We sell garden tools under our own brand and want a camera-guided robotic lawn mower for small private gardens, made for us under contract.
Our buyers will not lay a boundary wire, and they leave the machine outdoors all season.

1. Volume: 60,000 a year.
2. Lawn: up to 300 m², kept within a day without attendance, on slopes up to 15 degrees, at about 0.3 m/s.
3. Cut: 160 mm wide. Height from 20 to 50 mm in steps of 5 mm, set by hand without tools. Clippings stay on the lawn.
4. Power: 18 V, as in the rest of our range, and 50 minutes of mowing on a charge.
5. Dock: already chosen. It gives 21 V at 1 A through a forked tongue, centred 114 mm above the ground, whose two contact faces look at each other 19 mm apart.
6. Size and mass: at most 580 mm long, 360 mm wide and 250 mm high, for narrow passages and low shrubs. At most 7.5 kg, carried in one hand. The handle must take a pull of 130 N.
7. Weather: rain, sun and a garden hose, to IPX5. It should notice rain and go home.
8. Safety: IEC 60335-2-107. A stop control on top that a stranger finds at once. Blades at rest within two seconds after a stop, a lift or a tilt.
9. Rough use: it must notice what it runs into. The front takes a push of 100 N, and the height control 3 Nm when forced past its ends.
10. Service: the owner changes blades and battery with ordinary hand tools.
11. Cost: this is sold at the lower end of its class, so cost comes before extra features.

---

**What the slope and the charge ask for**

I take 6.7 kg as the working mass, so the weight is 66 N. On 15 degrees the mower needs 66 × sin 15° = 17 N, and I allow 10 N for long grass. On 180 mm wheels that is 27 × 0.09 / 2 = 1.2 Nm at each of two driven wheels. At the 7.5 kg limit it would be 1.3 Nm. A 36 mm planetary gearmotor with 130:1 gives 2 Nm rated and 3 Nm peak, and its 32 rpm makes 0.3 m/s.

Five 18650 cells hold 18 V × 2 Ah = 36 Wh. For 50 minutes the whole machine may therefore average 43 W. A run sweeps 0.16 × 0.3 × 3,000 s = 144 m². If a third is lost to overlap, 300 m² takes three full runs and a short fourth, with three charges of a little over two hours between them, or about nine hours.

**Two driven wheels ahead of the blades**

Four driven wheels would grip better, but two more gearmotors with mounts add about a kilogram, which breaks the mass limit and hurts the price. Drive wheels at the tail with casters in front would put small wheels first against every edge and let the nose wander beside the dock. So the driven wheels stand at the camera end, steer by their difference in speed, and one caster trails 266 mm behind.

The gearmotors lie in line on the axle and end 34 mm from the centre line. The disc turns 120 mm behind the axle, between drive and caster, with its blade tips well inside the skirt. The battery sits behind it. I estimate the centre of mass 71 mm behind the axle. The caster touches the ground 281 mm behind, so it carries 66 × 71 / 281 = 17 N, and the lugged wheels get the rest.

Each wheel overhangs two 10 × 19 × 5 bearings side by side. With all 66 N on one wheel, 31.5 mm from the inner bearing's middle, the outer one sees 66 × 31.5 / 5 = 415 N, against a static rating of about 600 N. Each newton of side force at the ground can add 90 / 5 = 18 N, so about 10 N uses up the rest. Whether the bearings must stand farther apart is to be worked out, and hard knocks from the side are to be tested. A lip seal outside them keeps out sap and water.

**A cutting disc that can rise**

A rigid bar blade stores its energy in one heavy piece. I use three razor blades of about 2.3 g that swing on a disc. At 3,000 rpm each pulls outward with only 0.0023 × 314² × 0.062 = 14 N, and it folds back when it meets a stone. A 40 W brushless motor drives the disc directly: 0.13 Nm × 314 rad/s = 41 W.

The disc needs 30 mm of setting, and I add 10 mm of float over bumps. A sliding guide is the obvious answer, but with 40 mm of guide and a friction of 0.3 it jams when pushed more than 40 / 0.6 = 67 mm off its axis, and the shield's rim lies 85 mm out. Two equal arms of 70 mm do not jam. They keep the disc level and move it only 3 mm fore and aft over the whole travel.

If the guard snags a root at peak drive, 2 × 3 / 0.09 = 67 N acts 99 mm below the lower pin. With pins 22 mm apart the upper arm sees about 300 N and the lower about 370 N. Those two forces size the arms, pins, cup and bracket.

The dial on top turns an acetal cam, 5 mm for each 40 degrees, and a steel dowel in the motor's cup rests on it. The ramp is about 25 degrees steep, too steep to hold by friction. The deck's 8 N or so turns it back with about 0.06 Nm, and at the 50 mm setting the squeezed bellows adds some 5 N, which makes 0.09 Nm. A 5 mm ball in dimples 0.7 mm deep, pressed with 11 N at 14.5 mm radius, holds about 0.15 Nm.

**One dry room**

Separate sealed boxes for drive, battery and camera would need a gland for every cable between them. Instead chassis, body and hood make one room that breathes through a membrane vent. A 3.5 mm silicone cord lies in a groove round the chassis, squeezed by 0.8 mm under fourteen screws. A rubber bellows closes the moving cutting unit, and an O-ring seals the chimney through which the hood's loom rises.

Stop, lift and bump are read by magnets. Stop bar and bumper therefore pierce no wall, and the caster's open tower is closed by a rubber cap. The red stop bar across the top swings 5 degrees and lifts its magnet away from two Hall switches. The caster drops 6 mm when the mower is lifted and does the same. These two magnets must be present for the motors to run, so a lost magnet or a broken lead stops the mower. The bumper slides 5 mm on two sprung pins, and its guide holes are oblong, so it also answers to one corner. Two steel pins in the cover sense rain.

**Materials and processes at 60,000 a year**

This volume pays for injection moulds with slides. Body, covers and trim are ASA, for the sun. The chassis, drive wheels and shield are glass-filled polypropylene, stiff and indifferent to water. Parts that hold hinge pins, ball bearings or the blade motor are glass-filled nylon. The large shells have drafted walls of 3 to 3.5 mm, and their screws form their own threads in cored bosses. Blades and dock contacts are stamped, the stem and pins cold headed. The disc's hub is turned from aluminium and broached for the shaft's flat. Motors, cells, camera, bearings, seals and screws are bought.

**Cables, assembly, service**

Each motor has one eight-core cable. The blade motor's lead hangs in a slack loop for the 40 mm of deck travel, and the looms of battery and caster pass round the cutting unit in forked posts.

The caster goes into the chassis first, then the cam, then the cutting unit, which is built complete with arms and bracket and lowered in. Battery, bellows and shield follow from below, then contacts, bumper, gearmotors and main board. The top is built apart and its leads are long enough to plug in before it closes. Dial, wheels and disc come last.

The owner reaches the battery through a floor door with two screws. A lead that unplugged only at the main board would mean taking the top off, so the plug sits low in the pack's end, where five cells leave a sixth place free. The lead has the slack to let the pack 20 mm out, which brings the plug into the open. Once unplugged, the pack is tipped a little to pass the blade shield. A 2.5 mm hex key frees a blade.

**Check against the brief**

- Lawn, speed and slope: speed met at 0.3 m/s, and torque met, 1.2 Nm against 2. The day's coverage rests on 50 minutes a charge, so it is to be tested with that. Grip on wet grass at 15 degrees is to be tested. Keeping to the lawn and finding the dock without a wire rest on the camera's software, which is still to be written and tried in gardens.
- Cut: met, 160 mm over the blades' corners, seven heights from 20 to 50 mm, and the clippings fall to the lawn. About 83 mm stays uncut outside the disc on each side.
- 18 V met. Fifty minutes to be tested, since it rests on the 43 W average. That spends all 36 Wh, and the blade motor alone draws 18 × 2.9 = 52 W at its rated load. A power budget must show whether cells of more than 2 Ah are needed.
- Dock: height and spacing met. The contacts stand 19.9 mm across, so each is pressed in only about 0.4 mm, and a larger sideways error would free one of them. The socket's fin lets the tongue stray 3.5 mm, so the contacts must spring out farther and the socket must centre the tongue within their travel; how is to be worked out. Reliable charging is to be tested.
- Size: met at about 518 × 327 × 227 mm against 580 × 360 × 250. Mass: met as drawn, at 6.7 kg against 7.5; mounts that let the wheels drop will add to it.
- Handle, 130 N: the rear cover screws see about 90 N each, under 1.5 MPa on their threads. The bar itself is to be tested.
- IPX5 and seasons of sun: to be tested. The cord presses with an estimated 1,150 N for good, and creep of the plastic is the risk, so each of the ten screw towers has a web 12 mm wide into the flange.
- Rain sensing: provided, to be tested.
- Stop control: provided, the red bar across the top. Safety standard and two-second stop: missed when the nose is lifted, otherwise to be tested. A lift by the tail is felt by the caster, a lifted nose only by the tilt sensor. It must ignore 15 degrees of slope, so on level ground the nose can rise 452 × sin 15° = 117 mm over turning blades, and facing down such a slope 452 × sin 30° = 226 mm. The driven wheels must drop too when lifted, and stop the motors; their sealed mounts are to be worked out.
- Noticing obstacles: missed in part. The bumper feels only low things; the hood reaches 12 mm ahead of it, so a wall is left to the camera. The long tail also swings out in a turn. The bumper must come 12 + 5 = 17 mm forward, for 5 mm more length; whether the dock's tongue then still reaches the contacts is to be checked. For a caught hood or tail, the controller stops and backs off when a wheel motor's current shows more than 1.6 Nm, a third above the slope's 1.2, or, where the wheels slip first, when the camera's picture stands still while they turn. Both are to be tested.
- Front push, 100 N: not shown. One ear sees about 21 MPa if it takes everything, but only if its whole 63 mm height shares the bending, and the pin sits 11 mm above its lower edge. The peak there must be calculated for warm PP-GF30, and the ear thickened if it is too high. The bumper's notched middle is to be tested.
- Height control, 3 Nm: not fully shown. The stop lug sees 135 N, and the chassis post that meets it about 38 MPa, roughly half the strength of PP-GF30 at room temperature. Heat, the notch at the post's root and the dial's ASA socket on the cam's key are still to be reckoned in.
- Service: met, the blades with a hex key, the battery with a screwdriver and a plug at the pack.
- Volume: suits the processes. Cost: not costed; parts and moulds must be priced before release.

There is no holding brake. Shorted motor windings give no torque at rest, so friction and cogging behind 130:1 must hold the mower on a slope, and that too is to be tested.

**The nose still rises over live blades**

Dropping wheels, a socket that centres the tongue between contacts that spring out farther, and the bumper's longer reach are not yet in the model that follows. All three hold up its release.

design.py (build123d, millimetres) builds the pieces and their assembly, and ends with product, the parts list, where each made piece names the folder of its shop programs. Its other words: bodies: what moves as one, the first standing still; joins: how the copies of a body hold; joints: a tree, each at 0 in the pose drawn; holds_by: the pair that keeps a setting, or hand, or load; lifted: off the floor for this move; stops: copies that meet at the end of a range; loops: pins that close a linkage; couples: gears, screws, belts and cables; followers: pushed along until they touch; rolls: how it runs on the floor; springs: their two ends; cables: drawn only; order: each copy with the way it comes from, and how far; show: about six seconds of the product at work; along: threaded on before the wire is fixed; yearly: how many are made in a year; spec: the ratings, loads, sizes and flows of such a product; drives: what moves each axis; tools: tool points with their payload; unit: two parts of one bought reducer or screw. Part 1 of 4:

FILE: design.py
"""Camera-guided robotic lawn mower. x is to its right, y forward, z up; the origin is on the ground under the drive axle."""
import functools
import math

from build123d import *


# Mouldings. Outlines are lists of corners (x, y, radius); a symmetric one gives its right half, front first.
SHELL = 3.5
WALL = 3.0
SKIN = 3.0
DRAFT = 1.0
PIN_DRAFT = 0.6
PRESS, SEAL_PRESS, REAMED_PRESS = 0.14, 0.3, 0.06  # interference in a moulded seat, of a rubber-cased seal, and in a reamed seat
PILOT = {2.9: 2.3, 3.5: 2.8, 4.2: 3.3}
CLEAR = {2.9: 3.3, 3.5: 4.0, 4.2: 4.7}
BOSS = {2.9: 6.2, 3.5: 7.2, 4.2: 8.4}


def pairs(places):
    """Places on the right, each with its twin on the left."""
    return [(side * x, *rest) for x, *rest in places for side in (1, -1)]


# Drive wheels
WHEEL_R = 90
AXLE_Z = WHEEL_R
WHEEL_X = 142
WHEEL_W = 38
RIM_R = 80.5
LUGS = 24
CAP_R = 77
CAP_FACE = 20.5
CAP_POCKET = 4
CAP_RIM = 13
PLUG_R = 24.5
PLUG_COLLAR, PLUG_BORE, PLUG_FINGERS = 7, 23, (9.5, 16)
BARB = 0.4
CAP_SCREW_R = 58
WEB_T = 4
HUB_AF, HUB_FROM, HUB_TO, HUB_FLANGE, HUB_FLANGE_D, HUB_TIGHT = 14, -12, 4, 3, 22, 0.09

# Lower body
SKIRT_Z = 48.5
NOSE_Z = 102.5
DECK_Z = 188
DECK = [(-380, 182), (-313, 178), (-291, 169), (-274, 181), (-205, DECK_Z), (20, DECK_Z), (85, 161), (190, 142)]
SIDE_X, SIDE_AT, SIDE_TAPER, SIDE_LEAN = 143, (-103, 173), 0.075, 0.09
SIDE_DEPTH = 19
FLARE = [(158, -90), (159, -147), (132, -205)]
# height, then the tail's corner (y, radius) and its middle (y, radius)
TAIL = [(67, -319, 54, -350, 290), (104, -317, 52, -348, 290), (140, -295, 34, -328, 290), (194, -287, 12, -316, 290)]
RIM = [(SKIRT_Z, 121, -325, 54, -355.5), (57, 120.6, -324.6, 54, -355.1)]
NOSE = [
    (NOSE_Z, [(0, 151, 300), (66, 146, 50), (131, 118.5, 0), (138, 114, 0), (143, 104, 6), (143, 70, 1)]),
    (106, [(0, 150.8, 300), (66, 145.8, 50), (130.9, 118.3, 0), (137.8, 113.8, 0), (142.7, 103.8, 6), (142.7, 70.1, 1)]),
    (112, [(0, 146, 300), (64, 141, 50), (129.5, 114.5, 0), (137.3, 113, 0), (142, 103, 6), (142, 70.3, 1)]),
    (139, [(0, 145, 300), (64, 140, 50), (128, 114, 0), (135, 111, 0), (139.5, 100, 6), (139.5, 71, 1)]),
    (176, [(0, 117, 300), (56, 113, 50), (121, 92, 0), (128, 89, 0), (133, 82, 6), (133, 72, 1)]),
]
MOUTH = [(32, 127, 4), (47, NOSE_Z - 2, 0)]
ARCH_R, ARCH_AT, ARCH_X = 97.5, (-3, 87), 116
POCKET_Z = 148
LABEL_X, LABEL_Z, LABEL_Y, LABEL_STEP = 72, 60, -347.6, 84
PANEL_BASE = [(-76, 189, 20), (-293, 178, 18), (-241, 63, 20), (-126, 66, 18)]
PANEL_RIDGE = [(-90, 176.5, 13), (-274, 169.5, 12), (-231, 69, 15), (-130, 72, 13)]
PANEL_FACE = [(-99, 169, 6), (-260, 163, 6), (-221, 75.5, 9), (-138, 78, 8)]
SCOOP = [(-91, 175.7, 12), (-273, 168.8, 11), (-259, 135, 2), (-108, 136.5, 2)]
SCOOP_FLOOR = [(-121, 158, 5), (-243, 154, 5), (-241, 143.5, 2), (-124, 144, 2)]
PANEL_DEPTH = 14.5
PANEL_SCREWS = [(-128, 120), (-236, 120), (-181, 92)]

# Top cover, brows and hood
CROWN = [(-350, 187), (-291, 198), (-229, 204), (-170, 206.5), (-100, 207), (-40, 205.5), (27, 200), (85, 187), (126, 172), (180, 149)]
CREASE = [(-350, 50), (-229, 65), (-90, 73), (180, 73)]
COVER = [(0, 143, 250), (66, 136, 25), (124, 100, 5), (124.5, -100, 200), (110, -292, 7), (0, -321.5, 290)]
COVER_EDGE = [(0, 128, 250), (62, 122, 20), (118, 88, 4), (119, -100, 200), (104, -281, 5), (0, -309, 280)]
LEDGE = (0.8, 11)
BROW_SEAM, BROW_HEEL, BROW_SWEEP = 77, -93, 31
BROW_TOP = [(-140, 207), (-50, 209), (0, 204.5), (45, 196), (85, 184.5), (126, 169.5), (180, 147)]
BROW = [(144, -50, 5), (148, 40, 90), (144, 93, 24), (56, 142.5, 2), (56, -103, 2)]
BROW_EDGE = [(133, -44, 3), (132, 38, 80), (129, 83, 18), (50, 127, 1), (50, -94, 1)]
BROW_LIP = 10.5
HANDLE = [(64, -229, 5), (56, -292, 10)]
HANDLE_THROAT = [(55, -246, 3), (50, -283, 6)]
GRIP = [(49, -281, 2), (49, -302, 3), (0, -311, 250)]
GRIP_Z = 177
DIAL_Y, DIAL_R, DIAL_Z, DIAL_H = -172, 35, 204.5, 7.5
POINTER = 170
DISH_R, DISH_Z = 44, 204
DIAL_CAP_R = 21
DIAL_HUB_D, DIAL_HUB_L, DIAL_FLOOR, DIAL_CATCH, DIAL_FINGERS = 18.6, 5, 2.6, 20.5, (9, 13)
RAIN_X, RAIN_Y, RAIN_Z = 5, -104, 205.5
RAIN_PIN = (1.53, 2.3, 4, 11.5)  # radii of shank and head, lengths of head and shank
RAIN_BOSS, RAIN_THREAD, RAIN_LEAD = 7, 6.5, 225
SHELF_Y, SHELF_Z = 128, 165
HOOD_TOP = ((0, 133, 226.5), (0, -0.07, 1))
HOOD_BRIM = ((0, 136, 226.5), (0, 0.48, 1))
HOOD_CHEEK = ((45, 133, 226.5), (0.88, 0.14, 0.45))
HOOD_FLANK = ((45, 133, 226.5), (0.84, 0.03, 0.54))
HOOD_GLOSS = ((44, 133, 226.5), (0.628, -0.1, 0.772))
HOOD_MOUTH = ((0, 169, 208), (0, 0.61, -0.79))
HOOD_BACK = -8
HOOD_FOAM, HOOD_REBATE, CHIN_FOAM, CHIN_BOW = 2, 1.35, 4.8, 5.8
GLASS = [(41, 132, 6), (64, 27, 1), (49, HOOD_BACK - 5, 0)]
GLASS_T = 2.08
BEZEL_FACE = ((0, 164, 205), (0, 0.8, -0.6))
CHIN_Z = 173.5
BEZEL_TOP = 211.8  # the flat that takes the gate
WINDOW = [(30, 200, 9), (43, 179.5, 3)]
STOP_Y, STOP_Z = -26, 201.5
STOP = [
    (STOP_Z, [(53, -9.5, 1), (51, -20, 4), (39, -43.5, 4)]),
    (204, [(52.8, -9.6, 1), (50.8, -20, 4), (38.8, -43.3, 4)]),
    (213, [(45, -9.9, 1), (45, -22, 4), (38, -42.8, 4)]),
    (218, [(40, -10.1, 1), (40.5, -24, 4), (36, -42.4, 4)]),
    (223.5, [(34, -15, 1), (34.5, -25, 4), (32, -37, 4)]),
]
STOP_RIBS = 21
STOP_PIVOT_Y, STOP_PIVOT_Z, STOP_SWING, TRUNNION_D = -72, 196.5, 5, 4
STOP_ARM_X, STOP_ARM_T, STOP_KEEPER_X, STOP_KEEPER_Z = 33, 2.6, 41, STOP_PIVOT_Z + TRUNNION_D / 2 + 0.15
STOP_POST_X, STOP_POST_D, STOP_RIB_Z, STOP_REST_X = 17, 6.4, 203, 44
STOP_MAGNET, STOP_MAGNET_Y, STOP_MAGNET_Z = (5, 3), -130, DECK_Z + 1

# Bumper
BUMPER_Z, BUMPER_TOP, BUMPER_BACK, BUMPER_TRAVEL = 56, 101, 100, 5
BUMPER_FOOT = [(0, 164, 400), (99, 147, 20), (160, 112, 7), (163, 90, 0)]
BUMPER_BROW = [(0, 153, 300), (68, 148, 40), (150, 110, 7), (157, 90, 0)]
BUMPER_CREASE = (75, 76, 95, 95)
COMB_Z, COMB_PITCH, COMB_TEETH = 68, 18, 11
BUMPER_PIN_X, BUMPER_PIN_Z, BUMPER_PIN_D = 114, 80, 8.4
BUMPER_MAGNET_X, BUMPER_MAGNET_Y, BUMPER_MAGNET_Z, BUMPER_SEAT = 50, 115, 76, 119
BUMPER_MAGNET = (10, 4, 5)
BUMPER_PLAY = {1: 1, -1: 2.8}  # sideways, in the right guide and in the left, which takes up shrinkage and heat

# Caster
CASTER_R, CASTER_W, CASTER_Y, TRAIL, CASTER_DROP = 35, 38, -266, 15, 6
CASTER_TREAD = 27
FORK_X, FORK_Z, FORK_T, FORK_TOP = 20.5, 73, 3.5, 90
STEM_D, STEM_COLLAR, STEM_TOP, AXLE_D = 7.8, 2, 131, 5.8  # both run under their bushes' size, as these close when pressed in and wet
KINGPOST = (FORK_TOP + STEM_COLLAR + 1, 120)
STEM_BUSH, AXLE_BUSH = (8, 10, 7.5, 15), (6, 8, 8, 12)  # bore, outside, length and flange
STEM_CLIP, AXLE_CLIP = (6, 12, 0.7), (4, 9, 0.7)  # groove, outside and thickness to DIN 6799
CLIP_Z = KINGPOST[1] + 1 + CASTER_DROP

# Chassis
TUB = [(78, 108, 12), (97, 84, 12), (97, -60, 100), (78, -298, 30)]
TUB_Z, BAY_Z, FLOOR_Z, BAY_BACK, TUB_DRAFT = 140, 58, 100, -30, 1.5
BAY_TOP, FLOOR_TOP = BAY_Z + SHELL, FLOOR_Z + SHELL
CROSS_RIB_Y = BAY_BACK - 17
GROOVE_W, GROOVE_Z, CORD_D, CORD_SQUEEZE = 4.2, 135, 3.5, 0.8
FLANGE_Z = GROOVE_Z - WALL
TOWER_Z = 160
TOWER_WEB = 12  # the width on which a tower joins the flange
TOWERS = [(110.5, 40), (110.5, -48), (104.5, -135), (98, -215), (90, -283)]
EARS = [(60, 120), (109, 78)]
COVER_SCREWS = [(58, 72), (66, -20), (72, -125), (72, -250)]
BROW_SCREWS = [(88, -40), (110, 10), (88, 68)]
HOOD_SCREWS = [(41, 36), (56, 100)]
GRIP_SCREWS = [(35, -297.5)]
LOOM_AT, SPRUE_AT, GROMMET_AT = (0, 15), (-20, -85), (-45, -112)
CHIMNEY_D, CHIMNEY_SEAT, GROMMET_D, GROMMET_Z = 20, 190.5, 8, 191
MOUNT_X, MOUNT_PITCH, MOUNT_T, SPIGOT_D = 108, 44, 4, 42
EAR_Y, EAR_FRONT = 96, 100
FEED_X, FEED_Z, FEED_IN, FEED_OUT = 17, 114, 103.6, 109.5
SOCKET = [(34, 128.5, 4), (47, 104, 4), (39, 92, 4)]
SOCKET_FRONT, SOCKET_T, CONTACT_T, CONTACT_W, CONTACT_BEND = 131, 2, 0.5, 9, 1.5
CONTACT_HEEL, CONTACT_LEGS, CONTACT_TURNS = 7.5, (14.5, 10, 4.5), (98, -33)
VENT_AT, VENT_D = (52, -270), 7
CABLE_FORKS = {3: [(-74, -62), (-74, -125), (-72, -190)], 4: [(74, -62), (74, -125)]}  # by the cable's diameter

# Wheel drives
GEAR_D, GEAR_L, GEAR_MOTOR_L, GEAR_RATIO, GEAR_PCD = 36, 38, 36, 130, 30
JOURNAL_D, SHAFT_D, SHAFT_FLAT, SHAFT_SHORT = 10, 8, 7, 1  # a shaft ends short of its hub's face, so the washer clamps the hub on the journal's shoulder
BEARING_D, BEARING_W = 19, 5
LIP_SEAL_D, LIP_SEAL_W = 18, 4

# Battery, in a box that opens under the floor
PACK, PACK_Y, PACK_Z, PAD_T, PAD_SQUEEZE = (70, 37, 57), -224, 102, 3, 1
PAD = (PACK[0], PACK[1])
BOX, BOX_TOP = (52, 20.2, 5), PACK_Z + PACK[2] + PAD_T - PAD_SQUEEZE  # half its length and width at the mouth, and its corner
PACK_PLUG = (PACK[0] / 2, PACK[0] / 2 + 9, 1.1, 10.1, 1.2, 13.2)  # the plug on the pack's end, from and to in x, y and z, counted from the pack's foot
DOOR_Z, DOOR_SCREW_X, DOOR_CORD, DOOR_GAP, PACK_LEAD_X = 96, 62, 2, 1.55, 46

# Cutting deck; its heights count from the blades' underside
CUT_D, CUT_LOW, CUT_STEP, CUT_STEPS, FLOAT = 160, 20, 5, 7, 10
CUT_SET = 1
CUT_Z = CUT_LOW + CUT_SET * CUT_STEP
CUT_RANGE = (-CUT_SET * CUT_STEP, (CUT_STEPS - 1 - CUT_SET) * CUT_STEP)
DIAL_STEP = 40
DIAL_RANGE = (-(CUT_STEPS - 1 - CUT_SET) * DIAL_STEP, CUT_SET * DIAL_STEP)
DISC_Y, DISC_R, DISC_Z, DISC_HUB_Z, HUB_PCD = -120, 63, 1.2, 10, 24
BLADE, BLADE_T, BLADE_HOLES, BLADE_HOLE_D, BLADE_BEVEL = (35, 18), 0.6, 15, 5.7, 15
BLADE_PIVOT = CUT_D / 2 - 0.5 - (BLADE[0] + BLADE_HOLES) / 2
HUB_D, HUB_T, HUB_PILOT, HUB_BOSS, HUB_TOP = 34, 6, 14, 16, 20
HUB_WASHER = (12, 4.3, 1.6)
CUP_R, CUP_Z, CUP_TOP = 25, 24, 112
RIDER, RIDER_Z = (6, 65), 103  # the dowel through the cup, whose end rests on the cam
CUTTER_D, CUTTER_L, CUTTER_PCD, CUTTER_RING, CUTTER_SPIGOT = 42, 58, 30, (36, 1.5), (22, 5.5)
SHIELD_R, GUARD_TEETH, GUARD_PITCH, GUARD_Z = 83, 33, 7.5, -3
# Two equal arms carry the cup as a parallelogram; they are level in the middle of its travel.
ARM_L, ARM_PINS, ARM_AHEAD, ARM_EYE, PIN_HOLE, LUG_R = 70, (96, 118), 31, 10.4, AXLE_D + 0.1, 6.5
PIN_SEAT = AXLE_D - 0.08  # the pins are tight in the cheeks, and only the arms turn on them
ARM_RISE = (CUT_RANGE[0] + CUT_RANGE[1] + FLOAT) / 2
ARM_DROOP = math.degrees(math.asin(ARM_RISE / ARM_L))
ARM_RANGE = tuple(round(ARM_DROOP + math.degrees(math.asin((lift - ARM_RISE) / ARM_L)), 2) for lift in (CUT_RANGE[0], CUT_RANGE[1] + FLOAT))
ARM_Y, ARM_Z = DISC_Y + ARM_AHEAD + math.sqrt(ARM_L**2 - ARM_RISE**2), [CUT_Z + z + ARM_RISE for z in ARM_PINS]
COLLAR_TOP = CUT_LOW + ARM_PINS[0] - LUG_R
BRACKET_Z, BRACKET_SCREWS, BRACKET_PEGS = 114, [(33, -37), (33, -59)], [(14, -55)]
BRIDGE_Z, BRIDGE_T, BRIDGE_FOOT = 181, 2.5, 125
BRIDGE_LEGS = [(39, DIAL_Y)]
BELLOWS_T, BELLOWS_R, BELLOWS_FOLDS, BELLOWS_SCREW_R, BELLOWS_SCREWS = 1.2, (29, 39), 3, 51, 6
BEAD_R, BEAD_D, BEAD_SQUEEZE, RING_DEPTH = 45, 2.4, 0.55, 9
FOOT_BEAD_R, FOOT_GROOVE = 23, 4  # the bellows' lower bead, which the shield squeezes against the cup
CAM_R, CAM_Z, CAM_SHAFT, CAM_TOP, CAM_KEY, CAM_HOLLOW, CAM_LUG = 18.5, 114, 14, 204.8, (13.4, 7), 195.2, 8
DETENT_R, BALL_D, DIMPLE = 14.5, 5, 0.7

# Boards
BOARD_T = 1.6
MAIN_SIZE, MAIN_Y, MAIN_Z = (120, 72), 93, 103
MAIN_HOLES = pairs([(55, 31), (40, -31), (30, 6)])
MAIN_PLUGS = {"left": (-42.5, 29), "lift": (-28, 29), "blade": (-13.5, 29), "rain": (0, 29), "hood": (13, 29), "stop": (27, 29), "right": (42.5, 29), "battery": (16, 17), "charge": (54.5, -10)}
HOLDER_Y, HOLDER_T, HOLDER_SCREWS, HOLDER_FOOT = 99, 2.5, [(68.5, 88)], 88
DISPLAY_Y, DISPLAY_Z, DISPLAY_SIZE, DISPLAY_HOLES = 52, 204, (62, 92), pairs([(26.5, 41), (26.5, -36)])
DISPLAY_PLUGS = {"loom": (LOOM_AT[0], LOOM_AT[1] - DISPLAY_Y), "vision": (0, -6)}
KEY_SPRING = (4, 0.3, 15)  # outside diameter, wire and free length of the touch springs, which the display panel squeezes
HALL_SIZE, HALL_HOLES, HALL_CHIP, HALL_PLUG = (28, 28), pairs([(9.5, 0)]), -9, 8
LIFT_BOARD_Z, STOP_BOARD_Z = 136, 183
VISION_Y, VISION_Z, VISION_PITCH, WELL_Z, TRAY_Z = 78, 187, 34, 184, 195
SPREADER_T, SPREADER_W, SPREADER_FOLD, SPREADER_BEND, SPREADER_UP, SPREADER_HEEL = 1.5, 80, 108, 2, 27, 23
SPREADER_HOLES = pairs([(35.5, 17), (35.5, -17)])
CAMERA_TILT, CAMERA_UP, CAMERA_PITCH = 20, 15, 22

# Springs: outside diameter, wire, fitted length
BUMPER_SPRING = (17.8, 1, BUMPER_SEAT - EAR_FRONT)
STOP_SPRING = (10, 0.7, STOP_RIB_Z - DECK_Z)
DETENT_SPRING = (4.8, 0.7, CAM_Z + DIMPLE - BALL_D + 0.65 - FLOOR_TOP)


def tan(degrees):
    return math.tan(math.radians(degrees))


def polar(radius, degrees):
    return radius * math.cos(math.radians(degrees)), radius * math.sin(math.radians(degrees))


def both(half):
    """The whole of a symmetric outline."""
    return list(half) + [(-x, *rest) for x, *rest in reversed(half) if x]


def straight(table, t):
    """The value at t on straight lines through the table."""
    (a, u), (b, v) = next(((p, q) for p, q in zip(table, table[1:]) if t <= q[0]), table[-2:])
    return u + (v - u) * (t - a) / (b - a)


def fair(table, t):
    """The value at t on a fair curve through the table."""
    last = len(table) - 1
    k = next((k for k in range(last) if t <= table[k + 1][0]), last - 1)
    slope = lambda i: (table[min(i + 1, last)][1] - table[max(i - 1, 0)][1]) / (table[min(i + 1, last)][0] - table[max(i - 1, 0)][0])
    (a, u), (b, v) = table[k], table[k + 1]
    s, h = (t - a) / (b - a), b - a
    return (1 + 2 * s) * (1 - s) ** 2 * u + s * (1 - s) ** 2 * h * slope(k) + s * s * (3 - 2 * s) * v + s * s * (s - 1) * h * slope(k + 1)


def outline(corners):
    """A closed wire through corners (x, y, z, radius)."""
    points, turns = [Vector(c[:3]) for c in corners], []
    for k, p in enumerate(points):
        a, b, r = (points[k - 1] - p).normalized(), (points[(k + 1) % len(points)] - p).normalized(), corners[k][3]
        half = math.acos(max(a.dot(b), -1)) / 2
        turns.append((p + a * (r / math.tan(half)), p + (a + b).normalized() * (r / math.sin(half) - r), p + b * (r / math.tan(half))) if r else (p,))
    edges = []
    for turn, following in zip(turns, turns[1:] + turns[:1]):
        edges += [Edge.make_three_point_arc(*turn)] if len(turn) > 1 else []
        edges.append(Edge.make_line(turn[-1], following[0]))
    return Wire(edges)


def inset(corners, by):
    """The outline moved inward."""
    way = math.copysign(1, sum(a[0] * b[1] - b[0] * a[1] for a, b in zip(corners, corners[1:] + corners[:1])))
    moved = []
    for k, (x, y, r) in enumerate(corners):
        a = (Vector(x, y) - Vector(corners[k - 1][:2])).normalized()
        b = (Vector(corners[(k + 1) % len(corners)][:2]) - Vector(x, y)).normalized()
        shift = way * by / (1 + a.dot(b))
        moved.append((x - (a.Y + b.Y) * shift, y + (a.X + b.X) * shift, r and max(r - by * way * math.copysign(1, a.cross(b).Z), 0.5)))
    return moved


def ring(corners, z, on=Plane.XY):
    return outline([(*on.from_local_coords((x, y, z)), r) for x, y, r in corners])


def draped(corners, height):
    """The outline laid on a curved surface."""
    spots = lambda edge: [edge.position_at(k / 8) for k in range(9)]
    return Wire([Edge.make_spline([Vector(p.X, p.Y, height(p.X, p.Y)) for p in spots(e)], parameters=[k / 8 for k in range(9)]) for e in ring(corners, 0).order_edges()])


def skin(*wires):
    return Solid.make_loft(wires, ruled=True)


def prism(corners, z0, z1, draft=0.0, on=Plane.XY):
    """The outline drawn from z0 to z1, narrowing by its draft."""
    if not draft:
        return Solid.extrude(Face(ring(corners, z0, on)), on.z_dir * (z1 - z0))
    return skin(ring(corners, z0, on), ring(inset(corners, abs(z1 - z0) * tan(draft)), z1, on))


def rectangle(x0, x1, y0, y1, r=0):
    return [(x1, y1, r), (x1, y0, r), (x0, y0, r), (x0, y1, r)]


def block(x0, x1, y0, y1, z0, z1):
    return Solid.make_box(abs(x1 - x0), abs(y1 - y0), abs(z1 - z0), Plane((min(x0, x1), min(y0, y1), min(z0, z1))))


def post(x, y, root, tip, d, draft=PIN_DRAFT, on=Plane.XY):
    """A round post or core pin, d across at its tip."""
    foot, high = Plane(on.from_local_coords((x, y, root)), x_dir=on.x_dir, z_dir=on.z_dir * (tip - root)), abs(tip - root)
    return Solid.make_cone(d / 2 + high * tan(draft), d / 2, high, foot) if draft else Solid.make_cylinder(d / 2, high, foot)


def bore(x, y, z0, z1, d, on=Plane.XY):
    return post(x, y, z0, z1, d, 0, on)


def pilot(x, y, mouth, floor, size, on=Plane.XY):
    """The cored hole for a thread-forming screw, with its lead-in."""
    way, r = math.copysign(1, floor - mouth), PILOT[size] / 2
    taper = lambda depth: r - (depth - 1.5 * size) * tan(PIN_DRAFT)
    profile = [(0, mouth - way), (r + 0.5, mouth - way), (r + 0.5, mouth), (taper(0.6), mouth + way * 0.6), (taper(abs(floor - mouth)), floor), (0, floor)]
    return turned(profile, x, y, on)


def rib(a, b, root, tip, t=1.6, on=Plane.XY):
    """A drafted rib from a to b, t thick at its tip."""
    a, b = Vector(a), Vector(b)
    n = Vector(0, 0, 1).cross(b - a).normalized() * (t / 2)
    return prism([(p.X, p.Y, 0) for p in (a + n, b + n, b - n, a - n)], tip, root, -PIN_DRAFT, on)


def web_rib(section, t):
    """A drafted rib along x with that section (x, z); its first corner is at its root."""
    xs, root = [x for x, _ in section], section[0][1]
    tip = max((z for _, z in section), key=lambda z: abs(z - root))
    over = math.copysign(1, tip - root)
    return within(rib((min(xs) - 1, 0), (max(xs) + 1, 0), root - over, tip + over, t), prism([(x, z, 0) for x, z in section], -2 * t, 2 * t, on=ASTERN))


def turned(profile, x=0.0, y=0.0, on=Plane.XY):
    """A solid of revolution from its section (r, z) or (r, z, radius)."""
    section = outline([(*on.from_local_coords((x + p[0], y, p[1])), p[2] if len(p) > 2 else 0) for p in profile])
    return Solid.revolve(Face(section), 360, Axis(on.from_local_coords((x, y, 0)), on.z_dir))


def fingers(profile, near, far):
    """Four fingers of a turned section (r, z), their flanks at y = near and far; they narrow toward the foot."""
    top, foot = max(z for _, z in profile), min(z for _, z in profile)
    return within(turned(profile), whole([prism(rectangle(-50, 50, *sorted((side * near, side * far))), top, foot - 1, DRAFT) for side in (1, -1)]))


def oblong(x, y, length, width):
    return rectangle(x - length / 2, x + length / 2, y - width / 2, y + width / 2, min(length, width) / 2 - 0.01)


def facets(planes, depth=0.0):
    """The solid behind planes (point, outward normal), each moved in by depth; a slanted flank stands on both sides."""
    solid = block(-200, 200, -40, 230, 20, 300)
    for (x, y, z), (a, b, c) in planes:
        for side in (1, -1) if a else (1,):
            normal = Vector(side * a, b, c).normalized()
            solid = solid.split(Plane(Vector(side * x, y, z) - normal * depth, z_dir=normal), Keep.BOTTOM)
    return solid


def flipped(shape):
    return shape.mirror(Plane.YZ)


def whole(shapes):
    return Compound(shapes.solids() if not isinstance(shapes, list) else [s for shape in shapes for s in shape.solids()])


def less(shape, *tools):
    return whole(shape.cut(*tools))


def joined(shape, *more):
    return whole(shape.fuse(*more))


def within(shape, limit):
    return whole(shape.intersect(limit))


def quartet(pitch, x=0.0, y=0.0):
    return [(x + a * pitch / 2, y + b * pitch / 2) for a in (1, -1) for b in (1, -1)]


def circle_of(count, radius, start=0.0):
    return [polar(radius, start + 360 * k / count) for k in range(count)]


# Sketch planes seen from behind (x to the right, y up) and from the right (x forward, y up)
ASTERN = Plane.XZ
ABEAM = Plane.YZ


# Outer forms. Each takes a depth: 0 gives the outside, a wall's thickness the room within.
def side_x(y, z, depth):
    """The mower's flank leans in toward the top and the tail."""
    return SIDE_X + SIDE_TAPER * (y - SIDE_AT[0]) - SIDE_LEAN * (z - SIDE_AT[1]) - depth


def side_ring(corners, depth):
    return outline([(side_x(y, z, depth), y, z, r) for y, z, r in corners])


def deck_z(y):
    return straight(DECK, y)


def under_deck(depth=0.0):
    return prism([(y, z - depth, 0) for y, z in DECK] + [(DECK[-1][0], -50, 0), (DECK[0][0], -50, 0)], -250, 250, on=ABEAM)


def hull(depth):
    """Flanks and stepped tail, with the rim that flares out beside the disc."""
    flank = lambda z: [(side_x(-100, z, SIDE_DEPTH) + 1, 84 + 2 * depth, 0)]
    levels = []
    for z, x, y, r, back in RIM:
        lean = (z - SKIRT_Z) * tan(3)
        levels.append((z, flank(z) + [(a - lean, b, 0) for a, b in FLARE] + [(x, y, r), (0, back, 290)]))
    for z, y, r, back, bow in TAIL:
        bulge = [(side_x(b, z, SIDE_DEPTH), b, 0) for _, b in FLARE]
        levels.append((z, flank(z) + bulge + [(side_x(y, z, SIDE_DEPTH), y, r), (0, back, bow)]))
    return skin(*(ring(inset(both(half), depth), z - depth * (0.5 if k else 1)) for k, (z, half) in enumerate(levels)))


def nose(depth):
    return skin(*(ring(inset(both(half), depth), z - depth * (0.4 if k else 1)) for k, (z, half) in enumerate(NOSE)))


def hand_pocket(depth):
    """The hollow under the handle."""
    levels = [
        (POCKET_Z - 11, 1.0, [(47, -321, 1), (49, -323, 0), (56, -345, 0)]),
        (POCKET_Z, 0.9, [(46, -304, 1), (49.5, -307, 0), (64, -345, 0)]),
        (POCKET_Z + 4, 0.8, [(47, -280, 1), (51, -306, 0), (67, -345, 0)]),
        (POCKET_Z + 22, 0.4, [(50, -273, 1), (56, -302, 0), (79, -345, 0)]),
        (DECK_Z + 2, 0.7, [(56, -243, 1), (62, -299, 0), (90, -345, 0)]),
    ]
    return skin(*(ring(inset(both(half), -depth), z - depth * sink) for z, sink, half in levels))


def label_field(depth):
    """The two sunk fields for the warning and rating labels."""
    face = lambda step: both([(0, LABEL_Y + step + depth, 290), (120, LABEL_Y + step + 29 + depth, 0), (120, -380, 0)])
    frame = rectangle(-LABEL_X - depth, LABEL_X + depth, -370, -300)
    field = joined(prism(face(0), LABEL_Z - depth, 108 + depth, -PIN_DRAFT), prism(inset(face(1.1), 0.1), LABEL_STEP - depth, 107 + depth, -PIN_DRAFT))
    return within(field, prism(frame, LABEL_Z - depth - 1, 112, -DRAFT))


def mouth_outline(grow=0.0):
    return inset(both(MOUTH), -grow)


def mouth_frame(depth):
    """The raised frame round the charging mouth."""
    lean = lambda z: NOSE[0][1][0][1] - 0.6 - 0.1 * (z - NOSE_Z)
    return skin(*(outline([(x, lean(z) - back, z, r) for x, z, r in mouth_outline(grow - 0.4 * depth)]) for grow, back in ((11.5, 22), (11, 7 + 0.9 * depth), (3, depth))))


def open_sides():
    """Wheel arches, charging mouth and all that lies under the nose."""
    arc = [Vector(ARCH_X, ARCH_AT[0] + y, ARCH_AT[1] + z) for y, z in (polar(ARCH_R, a) for a in (178, 114, 50))]
    points = [arc[2], *(Vector(ARCH_X, y, z) for y, z in [(84, 150), (94, NOSE_Z), (94, 10), (-102.5, 10)]), arc[0]]
    rim = [Edge.make_three_point_arc(*arc)] + [Edge.make_line(a, b) for a, b in zip(points, points[1:])]
    arch = Solid.extrude(Face(Wire(rim)), (120, 0, 0))
    return [arch, flipped(arch), block(-240, 240, -70, 230, -40, NOSE_Z + 0.5), prism(mouth_outline(), -230, -125, on=ASTERN)]


@functools.cache
def body_form(depth):
    with BuildPart() as form:
        add([hull(depth), nose(depth), mouth_frame(depth)])
        add(under_deck(depth), mode=Mode.INTERSECT)
        add([hand_pocket(depth), label_field(depth)], mode=Mode.SUBTRACT)
    return form.part


def crown_z(x, y):
    """The cover's top: nearly flat between two creases, then falling to the sides."""
    crease, x = fair(CREASE, y), abs(x)
    over = max(x - crease, 0)
    return fair(CROWN, y) - 2.5 * min(x / crease, 1) ** 2 - 0.13 * over - 0.0013 * over**2


def brow_z(x, y):
    return fair(BROW_TOP, y) - 0.0006 * (x - BROW_SEAM) ** 2 * min(max((y + 60) / 40, 0), 2.8)


def under_surface(height, spans, y0, y1, rows):
    """All that lies under a lofted surface."""
    sections = []
    for k in range(rows):
        y = y0 + (y1 - y0) * k / (rows - 1)
        xs = spans(y)
        curves = [Edge.make_spline([Vector(x := a + (b - a) * t, y, height(x, y)) for t in (0, 0.5, 1)], parameters=[0, 0.5, 1]) for a, b in zip(xs, xs[1:])]
        corners = [curves[-1] @ 1, Vector(xs[-1], y, 100), Vector(xs[0], y, 100), curves[0] @ 0]
        sections.append(Wire(curves + [Edge.make_line(a, b) for a, b in zip(corners, corners[1:])]))
    return Solid.make_loft(sections)


@functools.cache
def under_crown(depth):
    return under_surface(lambda x, y: crown_z(x, y) - depth, lambda y: (-160, -fair(CREASE, y), fair(CREASE, y), 160), CROWN[0][0], CROWN[-1][0], 14)


@functools.cache
def under_brow(depth):
    return under_surface(lambda x, y: brow_z(x, y) - depth, lambda y: (30, 185), BROW_TOP[0][0], BROW_TOP[-1][0], 11)


def bevelled(plan, edge, height, drop, depth):
    """A drafted wall on the plan, bevelled in toward the edge outline where it meets the top."""
    plan, edge = inset(plan, depth), inset(edge, depth)
    lowered = lambda by: lambda x, y: height(x, y) - by - 0.4 * depth
    return skin(ring(inset(plan, -1), 120), draped(plan, lowered(drop)), draped(edge, lowered(-drop)), ring(edge, 240))


def brow_room(grow):
    """What the right brow takes out of the cover."""
    corners = [(BROW_SEAM, BROW_HEEL, 1), (BROW_SEAM, 119, 4), (56, 152, 0), (180, 152, 0), (180, BROW_HEEL + (180 - BROW_SEAM) * tan(BROW_SWEEP), 0)]
    return inset(corners, -grow)


def handle_opening(depth):
    top = inset(both(HANDLE), -depth)
    low = inset(both(HANDLE_THROAT), -depth)
    rim = lambda by: lambda x, y: crown_z(x, y) + by - 0.4 * depth
    return skin(ring(inset(low, 1), 160), draped(low, rim(-13)), draped(top, rim(0.5)), ring(top, 230))


def cover_wells(depth):
    """Dial dish, rain cup, electronics well and the shelf under the camera."""
    return [
        post(0, DIAL_Y, DISH_Z + 6, DISH_Z - depth, 2 * DISH_R - 3 + depth, 35),
        post(0, RAIN_Y, RAIN_Z + 4, RAIN_Z - depth, 19 + depth, 35),
        prism(inset(rectangle(-43, 43, VISION_Y - 26, VISION_Y + 28, 4), -depth), WELL_Z - depth, 215, -DRAFT),
        prism(inset(rectangle(-33, 33, 2, VISION_Y - 10, 4), -depth), TRAY_Z - depth, 215, -DRAFT),
        prism(inset(both([(54, 150, 0), (61, SHELF_Y, 2)]), -depth), SHELF_Z - depth, 185, -3),
    ]


@functools.cache
def cover_form(depth):
    notch = prism(brow_room(depth - 0.7), 130, 230, -PIN_DRAFT)
    with BuildPart() as form:
        add(bevelled(both(COVER), both(COVER_EDGE), crown_z, 6, depth))
        add(under_crown(depth), mode=Mode.INTERSECT)
        add([notch, flipped(notch), handle_opening(depth)], mode=Mode.SUBTRACT)
        add(cover_wells(depth), mode=Mode.SUBTRACT)
    return form.part


def under_cover():
    """The cover stands just off the deck, and is level under the handle bar."""
    return joined(under_deck(-0.3), block(-56, 56, -310, -270, 160, GRIP_Z))


@functools.cache
def brow_form(depth):
    with BuildPart() as form:
        add(bevelled(BROW, BROW_EDGE, brow_z, 6, depth))
        add(under_brow(depth), mode=Mode.INTERSECT)
        add(prism(brow_room(-0.9 - depth), 110, 230, PIN_DRAFT), mode=Mode.INTERSECT)
    return form.part


def under_brow_lip():
    """The brow hovers over the wheel; only its heel comes down to the body."""
    return joined(less(under_brow(BROW_LIP), prism(rectangle(30, 124, -120, -30), 170, 215, -3)), under_deck(-0.3))


@functools.cache
def hood_form(depth):
    sides = [((BROW_SEAM - 0.4, 0, 170), (1, 0, 0.03)), ((0, HOOD_BACK, 200), (0, -1, 0.03)), ((0, 0, 160 - 2 * depth), (0, 0, -1))]
    form = facets([HOOD_TOP, HOOD_BRIM, HOOD_FLANK, HOOD_CHEEK, HOOD_GLOSS, *sides], depth)
    along = [Vector(HOOD_BRIM[1]).cross(Vector(side * HOOD_CHEEK[1][0], *HOOD_CHEEK[1][1:])).normalized() for side in (1, -1)]
    return form.fillet(12 - depth, [e for e in form.edges() if any((e % 0).cross(way).length < 0.001 for way in along)])


def hood_mouth():
    (x, y, z), (a, b, c) = HOOD_MOUTH
    return prism([(y + 10 * -c, z + 10 * b, 0), (y + 60 * c, z - 60 * b, 0), (y + 60 * c, 120, 0), (260, 120, 0), (260, z + 10 * b, 0)], -120, 120, on=ABEAM)


def glass_room(grow):
    return prism(inset(both(GLASS), -grow), 190, 235)


@functools.cache
def bezel_form(depth):
    with BuildPart() as form:
        add(hood_form(SKIN + 0.1 + depth))
        add(facets([BEZEL_FACE, ((47, 141, CHIN_Z), (0.42, 0.72, -0.55)), ((0, 140, CHIN_Z + 0.35 * depth), (0, 0.04, -1))], depth), mode=Mode.INTERSECT)
    return form.part


def behind_chin(ahead):
    """All that lies behind the foam strip under the bezel's chin, or behind a line so far ahead of its rear edge."""
    y = SHELF_Y - CHIN_FOAM + ahead
    with BuildPart() as room:
        with BuildSketch(Plane.XY.offset(120)):
            with BuildLine():
                bow = ThreePointArc((-90, y - CHIN_BOW * (90 / 72) ** 2), (0, y), (90, y - CHIN_BOW * (90 / 72) ** 2))
                Polyline(bow @ 1, (90, -30), (-90, -30), bow @ 0)
            make_face()
        extrude(amount=120)
    return room.part


def behind_bezel():
    rear = prism([(100, 120, 0), (100, 168.5, 0), (166, 219, 0), (166, 240, 0), (-30, 240, 0), (-30, 120, 0)], -120, 120, on=ABEAM)
    return joined(rear, behind_chin(1), under_crown(-HOOD_REBATE))


def bezel_ring(corners, depth):
    (x, y, z), (a, b, c) = BEZEL_FACE
    return outline([(u, y - (v - z) * c / b - depth / b, v, r) for u, v, r in corners])


def stop_form(depth):
    last = len(STOP) - 1
    return skin(*(ring(inset(both(half), depth * (0.6 if k == last else 1)), z - depth * (1 if k in (0, last) else 0.4)) for k, (z, half) in enumerate(STOP)))


@functools.cache
def panel_form(depth):
    """The right side panel: bevelled frame, sunk face and scoop."""
    with BuildPart() as form:
        add(skin(side_ring(inset(PANEL_BASE, depth), PANEL_DEPTH + 2 * depth), side_ring(inset(PANEL_BASE, depth + 0.4), PANEL_DEPTH - 2.5 + 0.4 * depth), side_ring(inset(PANEL_RIDGE, 0.1 * depth), depth)))
        add(skin(side_ring(inset(PANEL_RIDGE, 1.6 + 0.2 * depth), depth - 0.3), side_ring(inset(PANEL_FACE, -0.3 * depth), 3.5 + depth)), mode=Mode.SUBTRACT)
        add(skin(side_ring(inset(SCOOP, 0.2 * depth), depth - 0.4), side_ring(inset(SCOOP_FLOOR, -0.3 * depth), 10.5 + depth)), mode=Mode.SUBTRACT)
    return form.part


def bumper_room():
    """All that lies behind the bumper's rear edge."""
    return prism(both([(0, 139.5, 0), (62, 135, 0), (127, 108, 0), (131, BUMPER_BACK, 0), (220, BUMPER_BACK, 0), (220, 40, 0)]), 10, 150)


def comb_line(depth):
    return both([(0, 155 - depth, 400), (130, 134 - depth, 0), (130, 190, 0)])


@functools.cache
def bumper_form(depth):
    foot, brow = inset(both(BUMPER_FOOT), depth), inset(both(BUMPER_BROW), depth)
    heights = [*BUMPER_CREASE, *BUMPER_CREASE[:0:-1]]
    crease = outline([(x, y + 0.5, z - 0.4 * depth, r) for (x, y, r), z in zip(foot, heights)])
    arch = inset(both([(98, COMB_Z, 3), (122, BUMPER_Z - 10, 0)]), -depth)
    notch = lambda y, floor: ring(inset(both([(32 + (floor - 84) * 0.2, floor, 2), (53, BUMPER_TOP + 9, 0)]), -depth), -y, ASTERN)
    with BuildPart() as form:
        add(skin(ring(foot, BUMPER_Z - 2), crease, ring(brow, BUMPER_TOP + 1.2 - 0.4 * depth)))
        add(facets([((0, BUMPER_BACK, BUMPER_TOP), (0, tan(DRAFT), 1)), ((0, BUMPER_BACK, BUMPER_Z), (0, tan(DRAFT), -1))], depth), mode=Mode.INTERSECT)
        add([within(prism(arch, -120, -175, -DRAFT, ASTERN), prism(comb_line(depth), 30, 90)), skin(notch(170, 83), notch(130, 90))], mode=Mode.SUBTRACT)
    return form.part


def comb_y(x):
    return 155 - (21 * abs(x) / 130 if abs(x) > 64 else 5.2 + x * x / 800)


def behind_comb(depth):
    """The bumper has no floor behind its comb."""
    return less(prism(both([(98, 160, 0), (106, 90, 0)]), 20, BUMPER_Z + 6), prism(comb_line(depth), 10, 90))


# Shells
def deck_seat(y):
    """Underside and top of the deck at a screw; where it slopes, a level pad stands in it."""
    return (deck_z(y) - SHELL - 2.2, deck_z(y) + 2) if deck_z(y) < DECK_Z else (DECK_Z - SHELL, DECK_Z)


def hood_seat(x, y):
    """Underside and top of the cover's pad at a hood screw."""
    return round(crown_z(x, y) - 4.6, 1), round(crown_z(x, y) + 1.8, 1)


def panel_seat(y, z):
    return round(side_x(y, z, SIDE_DEPTH + SHELL) - 1, 1)


def hanging(x, y, tip, size, top=235):
    """A screw boss that hangs from a shell; the shell's form cuts it to length."""
    return post(x, y, top, tip, BOSS[size])


def tub_outline(grow):
    return inset(both(TUB), -grow)


def stop_board():
    """The stop's Hall board hangs under the deck, the chips on its back under the bar's magnet."""
    return Plane((STOP_ARM_X - HALL_CHIP, STOP_MAGNET_Y, STOP_BOARD_Z), x_dir=(0, 1, 0), z_dir=(0, 0, -1)).location


def lift_board():
    return Location((HALL_CHIP, CASTER_Y, LIFT_BOARD_Z), (0, 0, 90))


def hall_screws(board):
    return [(board * Location((x, y))).position for x, y in HALL_HOLES]


def side_trim():
    """What stands on the body's right flank: the panel's frame and the skirt's gusset."""
    frame = less(skin(side_ring(inset(PANEL_BASE, -7), 30), side_ring(inset(PANEL_BASE, -1), PANEL_DEPTH)),
                 skin(side_ring(inset(PANEL_BASE, 3), 31), side_ring(inset(PANEL_BASE, 2), PANEL_DEPTH - 1)))
    gusset = prism([(128, 52, 0), (128, 100, 0), (135, 98, 3), (157, 58, 0), (157, 52, 0)], 98, 106, on=ASTERN)
    gusset = within(gusset, prism([(170, -90, 0), (170, -103.8, 0), (120, -105, 0), (120, -90, 0)], 45, 105, 2))
    return within(joined(frame, gusset), under_deck(0))


def pressed_z(y, z):
    """The height of a point of the stop bar when the bar is pressed home."""
    ahead, drop = polar(1, STOP_SWING)
    return STOP_PIVOT_Z + (z - STOP_PIVOT_Z) * ahead - (y - STOP_PIVOT_Y) * drop


def stop_seats():
    """What stands on the deck's right for the stop bar: the trunnion's saddle, its keeper's boss, a drained seat for the spring, and a rib that catches an overload."""
    y, r, x = STOP_PIVOT_Y, TRUNNION_D / 2 + 0.1, STOP_ARM_X + STOP_ARM_T / 2 + 1.7
    slot = prism([(y + r + 0.2, STOP_KEEPER_Z + 1, 0), (y + r, STOP_PIVOT_Z - r, r - 0.05), (y - r, STOP_PIVOT_Z - r, r - 0.05), (y - r - 0.2, STOP_KEEPER_Z + 1, 0)], x - 3, x + 3, on=ABEAM)
    saddle = less(rib((x, y - 5), (x, y + 5), DECK_Z - 1, STOP_KEEPER_Z, 2.4), slot)
    seat = Pos(STOP_POST_X, STOP_Y, DECK_Z - 1) * less(sleeve(STOP_SPRING[0] + 3.4, STOP_SPRING[0] + 0.6, 3.5), block(-1, 1, -9, 9, -1, 5))
    slope = prism([(v, pressed_z(v, STOP_Z) - 0.4, 0) for v in (-40, -5)] + [(-5, 180, 0), (-40, 180, 0)], 30, 60, on=ABEAM)
    catch = within(rib((STOP_REST_X, -36), (STOP_REST_X, -9), DECK_Z - 1, STOP_Z, 2.2), slope)
    return whole([saddle, post(STOP_KEEPER_X, y, DECK_Z - 1, STOP_KEEPER_Z, BOSS[2.9]), seat, catch])


def make_body():
    trim = side_trim()
    tongue = less(prism(tub_outline(GROOVE_W / 2 + 1), GROOVE_Z + CORD_D - CORD_SQUEEZE, 195, -PIN_DRAFT), prism(tub_outline(GROOVE_W / 2 - 1), GROOVE_Z, 196, PIN_DRAFT))
    tips = [(x, y, TOWER_Z) for x, y in pairs(TOWERS)] + [(x, y, GROOVE_Z) for x, y in pairs(EARS)]
    seats, neck, stop = pairs(COVER_SCREWS + BROW_SCREWS), CHIMNEY_D / 2, stop_seats()
    with BuildPart() as body:
        add([body_form(0), trim, flipped(trim)])
        # The chimney that takes the loom into the hood, with the shoulder for its O-ring
        add(turned([(0, 178), (neck + 1.55, 178), (neck + 1.4, CHIMNEY_SEAT), (neck, CHIMNEY_SEAT), (neck - 0.04, TRAY_Z - 0.7), (neck - 0.6, TRAY_Z), (0, TRAY_Z)], *LOOM_AT))
        add(body_form(SHELL), mode=Mode.SUBTRACT)
        # Sealing tongue, bosses and seats
        add(within(joined(tongue, *(hanging(x, y, z, 4.2, 192) for x, y, z in tips)), body_form(SHELL / 2)))
        add([bore(x, y, *deck_seat(y), 9) for x, y in seats if deck_z(y) < DECK_Z]
            + [block(x, x + math.copysign(2.6, x), y - 5, y + 5, z - 5, z + 14) for x, y, z in pairs([(panel_seat(y, z), y, z) for y, z in PANEL_SCREWS])]
            + [post(p.X, p.Y, DECK_Z - 1, tip, BOSS[2.9]) for p in hall_screws(stop_board()) for tip in (STOP_BOARD_Z, STOP_BOARD_Z + 10.8)]
            + [stop, flipped(stop), post(*GROMMET_AT, DECK_Z - 1, GROMMET_Z, GROMMET_D + 5)]
            + [post(0, DIAL_Y, DECK_Z - 1, DECK_Z + 7, 21.5), post(*SPRUE_AT, DECK_Z - 1, DECK_Z + 7, 4.2)])
        add(open_sides(), mode=Mode.SUBTRACT)
        add([pilot(x, y, z, min(z + 24, deck_z(y) - 3), 4.2) for x, y, z in tips]
            + [pilot(p.X, p.Y, STOP_BOARD_Z, STOP_BOARD_Z + 8.8, 2.9) for p in hall_screws(stop_board())]
            + [pilot(x, STOP_PIVOT_Y, STOP_KEEPER_Z, DECK_Z, 2.9) for x in (STOP_KEEPER_X, -STOP_KEEPER_X)]
            + [bore(x, y, deck_seat(y)[0] - 1, 192, CLEAR[3.5]) for x, y in seats]
            + [bore(y, z, side * 110, side * 140, CLEAR[3.5], ABEAM) for y, z in PANEL_SCREWS for side in (1, -1)]
            + [post(*LOOM_AT, 175, TRAY_Z + 1, CHIMNEY_D - 4.2), post(*GROMMET_AT, GROMMET_Z + 1, DECK_Z - SHELL - 1, GROMMET_D - 0.1)], mode=Mode.SUBTRACT)
        # The dial shaft's bore, with the room for its O-ring
        r = CAM_SHAFT / 2
        add(turned([(0, 183), (r + 1, 183), (r + 1, DECK_Z - SHELL), (r + 0.2, DECK_Z - SHELL + 1), (r + 0.2, DECK_Z + 4.4), (r + 1.5, DECK_Z + 4.4), (r + 1.5, 196), (0, 196)], 0, DIAL_Y), mode=Mode.SUBTRACT)
    return body.part


def tail_ledge():
    """The upper half of the cover's rear wall stands back above a ledge."""
    (x, y, _), (_, back, bow), (step, depth) = *COVER[-2:], LEDGE
    face = both([(1.2 * x, y + 40, 0), (1.2 * x, y + 0.2 * (y - back) + step, 0), (0, back + step, bow)])
    return less(block(-x - 10, x + 10, back - 10, y + 20, 170, 210), prism(face, 169, 211, PIN_DRAFT), under_crown(depth))

def make_top_cover():
    tips = [(x, y, deck_seat(y)[1], 3.5) for x, y in pairs(COVER_SCREWS)] + [(x, y, GRIP_Z + 4, 2.9) for x, y in pairs(GRIP_SCREWS)]
    neck, foot = CHIMNEY_D / 2, CHIMNEY_SEAT - 1.5
    with BuildPart() as cover:
        add(cover_form(0))
        add(cover_form(SKIN), mode=Mode.SUBTRACT)
        add([under_cover(), tail_ledge(), prism(inset(both(STOP[0][1]), -1), STOP_Z - 4, 215, -DRAFT)], mode=Mode.SUBTRACT)
        # Bosses, pads, and the sleeve that seals on the chimney's O-ring
        add([hanging(x, y, z, size, crown_z(x, y) - 1.6) for x, y, z, size in tips]
            + [bore(x, y, *hood_seat(x, y), 7.6) for x, y in pairs(HOOD_SCREWS)]
            + [post(x, RAIN_Y, RAIN_Z - 1, RAIN_Z - RAIN_BOSS, 6.2) for x in (RAIN_X, -RAIN_X)]
            + [post(0, DIAL_Y, DISH_Z - 1, DECK_Z + 7, DIAL_HUB_D + 5.4), post(*LOOM_AT, TRAY_Z - 1, foot, CHIMNEY_D + 7.6)])
        add([pilot(x, y, z, crown_z(x, y) - 2.4, size) for x, y, z, size in tips]
            + [bore(x, y, 170, 210, CLEAR[2.9]) for x, y in pairs(HOOD_SCREWS)]
            + [bore(x, RAIN_Y, 195, 210, 3) for x in (RAIN_X, -RAIN_X)]
            + [bore(0, DIAL_Y, 190, 210, 15.4), post(0, DIAL_Y, 210, DIAL_Z - DIAL_HUB_L - 0.4, DIAL_HUB_D + 0.8)]
            + [turned([(0, foot), (neck + 2.4, foot), (neck + 1.6, foot + 1.3), (neck + 1.55, CHIMNEY_SEAT + 2.8), (neck + 0.25, CHIMNEY_SEAT + 2.8), (neck + 0.25, TRAY_Z), (0, TRAY_Z)], *LOOM_AT)], mode=Mode.SUBTRACT)
        # The dial's seven ticks
        with BuildSketch(Plane((0, DIAL_Y, DISH_Z - 0.5))):
            with PolarLocations(DIAL_R + 4, CUT_STEPS, POINTER + DIAL_RANGE[0], CUT_STEPS * DIAL_STEP):
                Rectangle(4.4, 1.6)
        extrude(amount=1, mode=Mode.SUBTRACT)
    return cover.part


@functools.cache
def make_right_brow():
    tips = [(x, y, deck_seat(y)[1]) for x, y in BROW_SCREWS]
    with BuildPart() as brow:
        add(brow_form(0))
        add(brow_form(SKIN), mode=Mode.SUBTRACT)
        add(under_brow_lip(), mode=Mode.SUBTRACT)
        add([hanging(x, y, z, 3.5, brow_z(x, y) - 1.5) for x, y, z in tips])
        add([pilot(x, y, z, brow_z(x, y) - 2.4, 3.5) for x, y, z in tips], mode=Mode.SUBTRACT)
    return brow.part


def make_left_brow():
    with BuildPart() as brow:
        add(make_right_brow())
        mirror(about=Plane.YZ, mode=Mode.REPLACE)
    return brow.part


def hood_inside(part):
    """The hood's room, at that part of its wall; the wall steps in under the display panel."""
    return joined(hood_form(2.2 + 2.6 * part), less(hood_form(SKIN * part), glass_room(0.2 + 2.8 * part)))


@functools.cache
def hood_wall():
    return less(hood_form(0), less(glass_room(0.2), hood_form(2.2)), hood_inside(1))


def hood_rebate():
    """The room for the foam strip, behind a lip at the hood's foot"""
    return within(within(hood_form(1), under_crown(-HOOD_REBATE)), block(-100, 100, -20, SHELF_Y, 165, 230))


def make_hood_gasket():
    """A closed frame: under the hood's foot, and across the front under the bezel's chin."""
    with BuildPart() as strip:
        add([hood_wall(), less(behind_chin(CHIN_FOAM - 0.4), behind_chin(0))])
        add(behind_chin(CHIN_FOAM - 0.4), mode=Mode.INTERSECT)
        add(hood_form(1.15), mode=Mode.INTERSECT)
        add(under_crown(-HOOD_FOAM), mode=Mode.INTERSECT)
        add(under_crown(0), mode=Mode.SUBTRACT)
    return strip.part


def make_hood():
    feet = [(x, y, hood_seat(x, y)[1]) for x, y in pairs(HOOD_SCREWS)]
    board = [(x, DISPLAY_Y + y, DISPLAY_Z + BOARD_T) for x, y in DISPLAY_HOLES]
    tall = [(x, VISION_Y + y, VISION_Z + SPREADER_T) for x, y in SPREADER_HOLES]
    with BuildPart() as hood:
        add(hood_wall())
        add(hood_rebate(), mode=Mode.SUBTRACT)
        add([hood_mouth(), under_crown(-0.15)], mode=Mode.SUBTRACT)
        # Bosses for the cover's screws, the display board and the heat spreader, and the digits' window
        add(within(whole([hanging(x, y, z, 2.9) for x, y, z in feet + board + tall]), hood_inside(0.5)))
        add(within(whole([pilot(x, y, z, 230, 2.9) for x, y, z in feet + board]), hood_inside(0.75)), mode=Mode.SUBTRACT)
        add([pilot(x, y, z, z + 11, 2.9) for x, y, z in tall] + [post(x, y, 230, z + 13, 2.9) for x, y, z in tall], mode=Mode.SUBTRACT)
        with BuildSketch(Plane((0, DISPLAY_Y + 3, 208))):
            RectangleRounded(54, 62, 3)
        extrude(amount=25, mode=Mode.SUBTRACT)
    return hood.part


def make_display_panel():
    with BuildPart() as panel:
        add(within(hood_form(0), glass_room(0)))
        add([hood_form(GLASS_T), under_crown(-0.3)], mode=Mode.SUBTRACT)
    return panel.part


def make_camera_bezel():
    with BuildPart() as bezel:
        add(bezel_form(0))
        add([bezel_form(2.2), behind_bezel(), block(-100, 100, 100, 200, BEZEL_TOP, 240)], mode=Mode.SUBTRACT)
        add(skin(bezel_ring(inset(both(WINDOW), -2), 0.5), bezel_ring(inset(both(WINDOW), -0.6), -0.8)))
        add(skin(bezel_ring(inset(both(WINDOW), -0.2), -1.5), bezel_ring(inset(both(WINDOW), 1), 3)), mode=Mode.SUBTRACT)
    return bezel.part


def window_place():
    """The window lies against the back of the bezel's face."""
    (x, y, z), (a, b, c) = BEZEL_FACE
    return Plane((0, y - 2.2 * b, z - 2.2 * c), x_dir=(1, 0, 0), z_dir=(0, -b, -c)).location


def make_camera_window():
    (x, y, z), (a, b, c) = BEZEL_FACE
    with BuildPart() as window:
        add(prism(inset(both([(u, (v - z + 2.2 * c) / b, r) for u, v, r in WINDOW]), -1.2), 0, 1.5))
    return window.part


def arm_top(end):
    """The upper edge (y, z) of the stop bar's arm, from under the bar's rear wall to its end."""
    return [(STOP[0][1][-1][1] + 1.2, STOP_Z), (STOP_PIVOT_Y + 20, STOP_Z), (STOP_PIVOT_Y + 6, STOP_PIVOT_Z), (end, STOP_PIVOT_Z)]


def stop_arm(side, end):
    """An arm with its trunnion; it runs on inside the bar as a rib."""
    x, top, low = side * STOP_ARM_X, STOP[-1][0], STOP_MAGNET_Z
    edge = [(STOP_Y + 14, top), (STOP_Y - 16, top), *arm_top(end), (end + 1, low), (STOP_PIVOT_Y, low), (STOP_PIVOT_Y + 12, low + 0.6), (STOP_Y - 10, low + 4), (STOP_Y + 1, STOP_RIB_Z), (STOP_Y + 15, STOP_RIB_Z)]
    arm = within(rib((x, end - 1), (x, 0), top + 1, DECK_Z, STOP_ARM_T - 0.2), prism([(y, z, 0) for y, z in edge], -50, 50, on=ABEAM))
    return [arm, bore(STOP_PIVOT_Y, STOP_PIVOT_Z, x - side * (STOP_ARM_T / 2 - 0.2), side * (STOP_KEEPER_X - 3.4), TRUNNION_D, ABEAM)]


def magnet_pocket(grow):
    return post(STOP_ARM_X, STOP_MAGNET_Y, STOP_PIVOT_Z + 1, STOP_MAGNET_Z - grow / 2, STOP_MAGNET[0] + 0.1 + grow)


def make_stop_bar():
    top, back = STOP[-1][0] - 1.2, STOP[0][1][-1][1]
    # The posts land on the deck at the end of the swing
    foot = STOP_PIVOT_Z + (DECK_Z - pressed_z(STOP_Y + STOP_POST_D / 2, STOP_PIVOT_Z)) / polar(1, STOP_SWING)[0]
    crosses = [rib((x - 17.5, STOP_Y - 16 * way), (x + 17.5, STOP_Y + 16 * way), top + 1, STOP_RIB_Z, 1.4) for x in (STOP_POST_X, -STOP_POST_X) for way in (1, -1)]
    with BuildPart() as bar:
        add(stop_form(0))
        add(stop_form(2.4), mode=Mode.SUBTRACT)
        # Finger bevel in front, grip ribs behind
        add(skin(ring(both([(25, -8, 0), (22, -10, 0)]), 216.2), ring(both([(29, -8, 0), (23.5, -17.2, 0)]), 224.5)), mode=Mode.SUBTRACT)
        with GridLocations(3.3, 0, STOP_RIBS, 1):
            add(prism(rectangle(-0.9, 0.9, back - 0.6, back + 1.6), STOP_Z, 212.5, DRAFT))
        # Two arms hinge it on the deck, and crossed ribs keep it from twisting; the right arm runs on to the magnet
        inner = joined(*crosses, *stop_arm(1, STOP_MAGNET_Y + 2), *stop_arm(-1, STOP_PIVOT_Y - 4), *(post(x, STOP_Y, top, foot, STOP_POST_D) for x in (STOP_POST_X, -STOP_POST_X)))
        add(within(inner, joined(stop_form(1.7), block(-60, 60, -150, 0, DECK_Z, STOP_Z))))
        add(post(STOP_ARM_X, STOP_MAGNET_Y, STOP_PIVOT_Z, DECK_Z, STOP_MAGNET[0] + 3.4))
        add([magnet_pocket(0)] + [post(x, STOP_Y, foot - 1, top - 1.2, 2.8) for x in (STOP_POST_X, -STOP_POST_X)], mode=Mode.SUBTRACT)
    return bar.part


def make_handle_grip():
    with BuildPart() as grip:
        add(skin(ring(inset(both(GRIP), 2), GRIP_Z - 2.5), ring(both(GRIP), GRIP_Z - 1), ring(both(GRIP), GRIP_Z)))
        # Ribs that carry the mower's weight to the two screws
        x, y = GRIP_SCREWS[0]
        add([rib((-x - 8, y + 9), (x + 8, y + 9), GRIP_Z - 1, GRIP_Z + 4.5, 1.8), rib((5.5 - x, y), (x - 5.5, y), GRIP_Z - 1, GRIP_Z + 8, 1.8)]
            + [rib((u, y), (u, y + 9), GRIP_Z - 1, GRIP_Z + 3.5, 1.6) for u in (-x, -x / 2, 0, x / 2, x)])
        for x, y in pairs(GRIP_SCREWS):
            add(post(x, y, GRIP_Z - 1, GRIP_Z + 4, 10))
            add([post(x, y, GRIP_Z - 3, GRIP_Z + 1.5, 6.4), bore(x, y, GRIP_Z, GRIP_Z + 5, CLEAR[2.9])], mode=Mode.SUBTRACT)
    return grip.part


def behind_panel(depth):
    return Solid.extrude(Face(side_ring(rectangle(-340, -30, 20, 240), depth)), (-120, 0, 0))
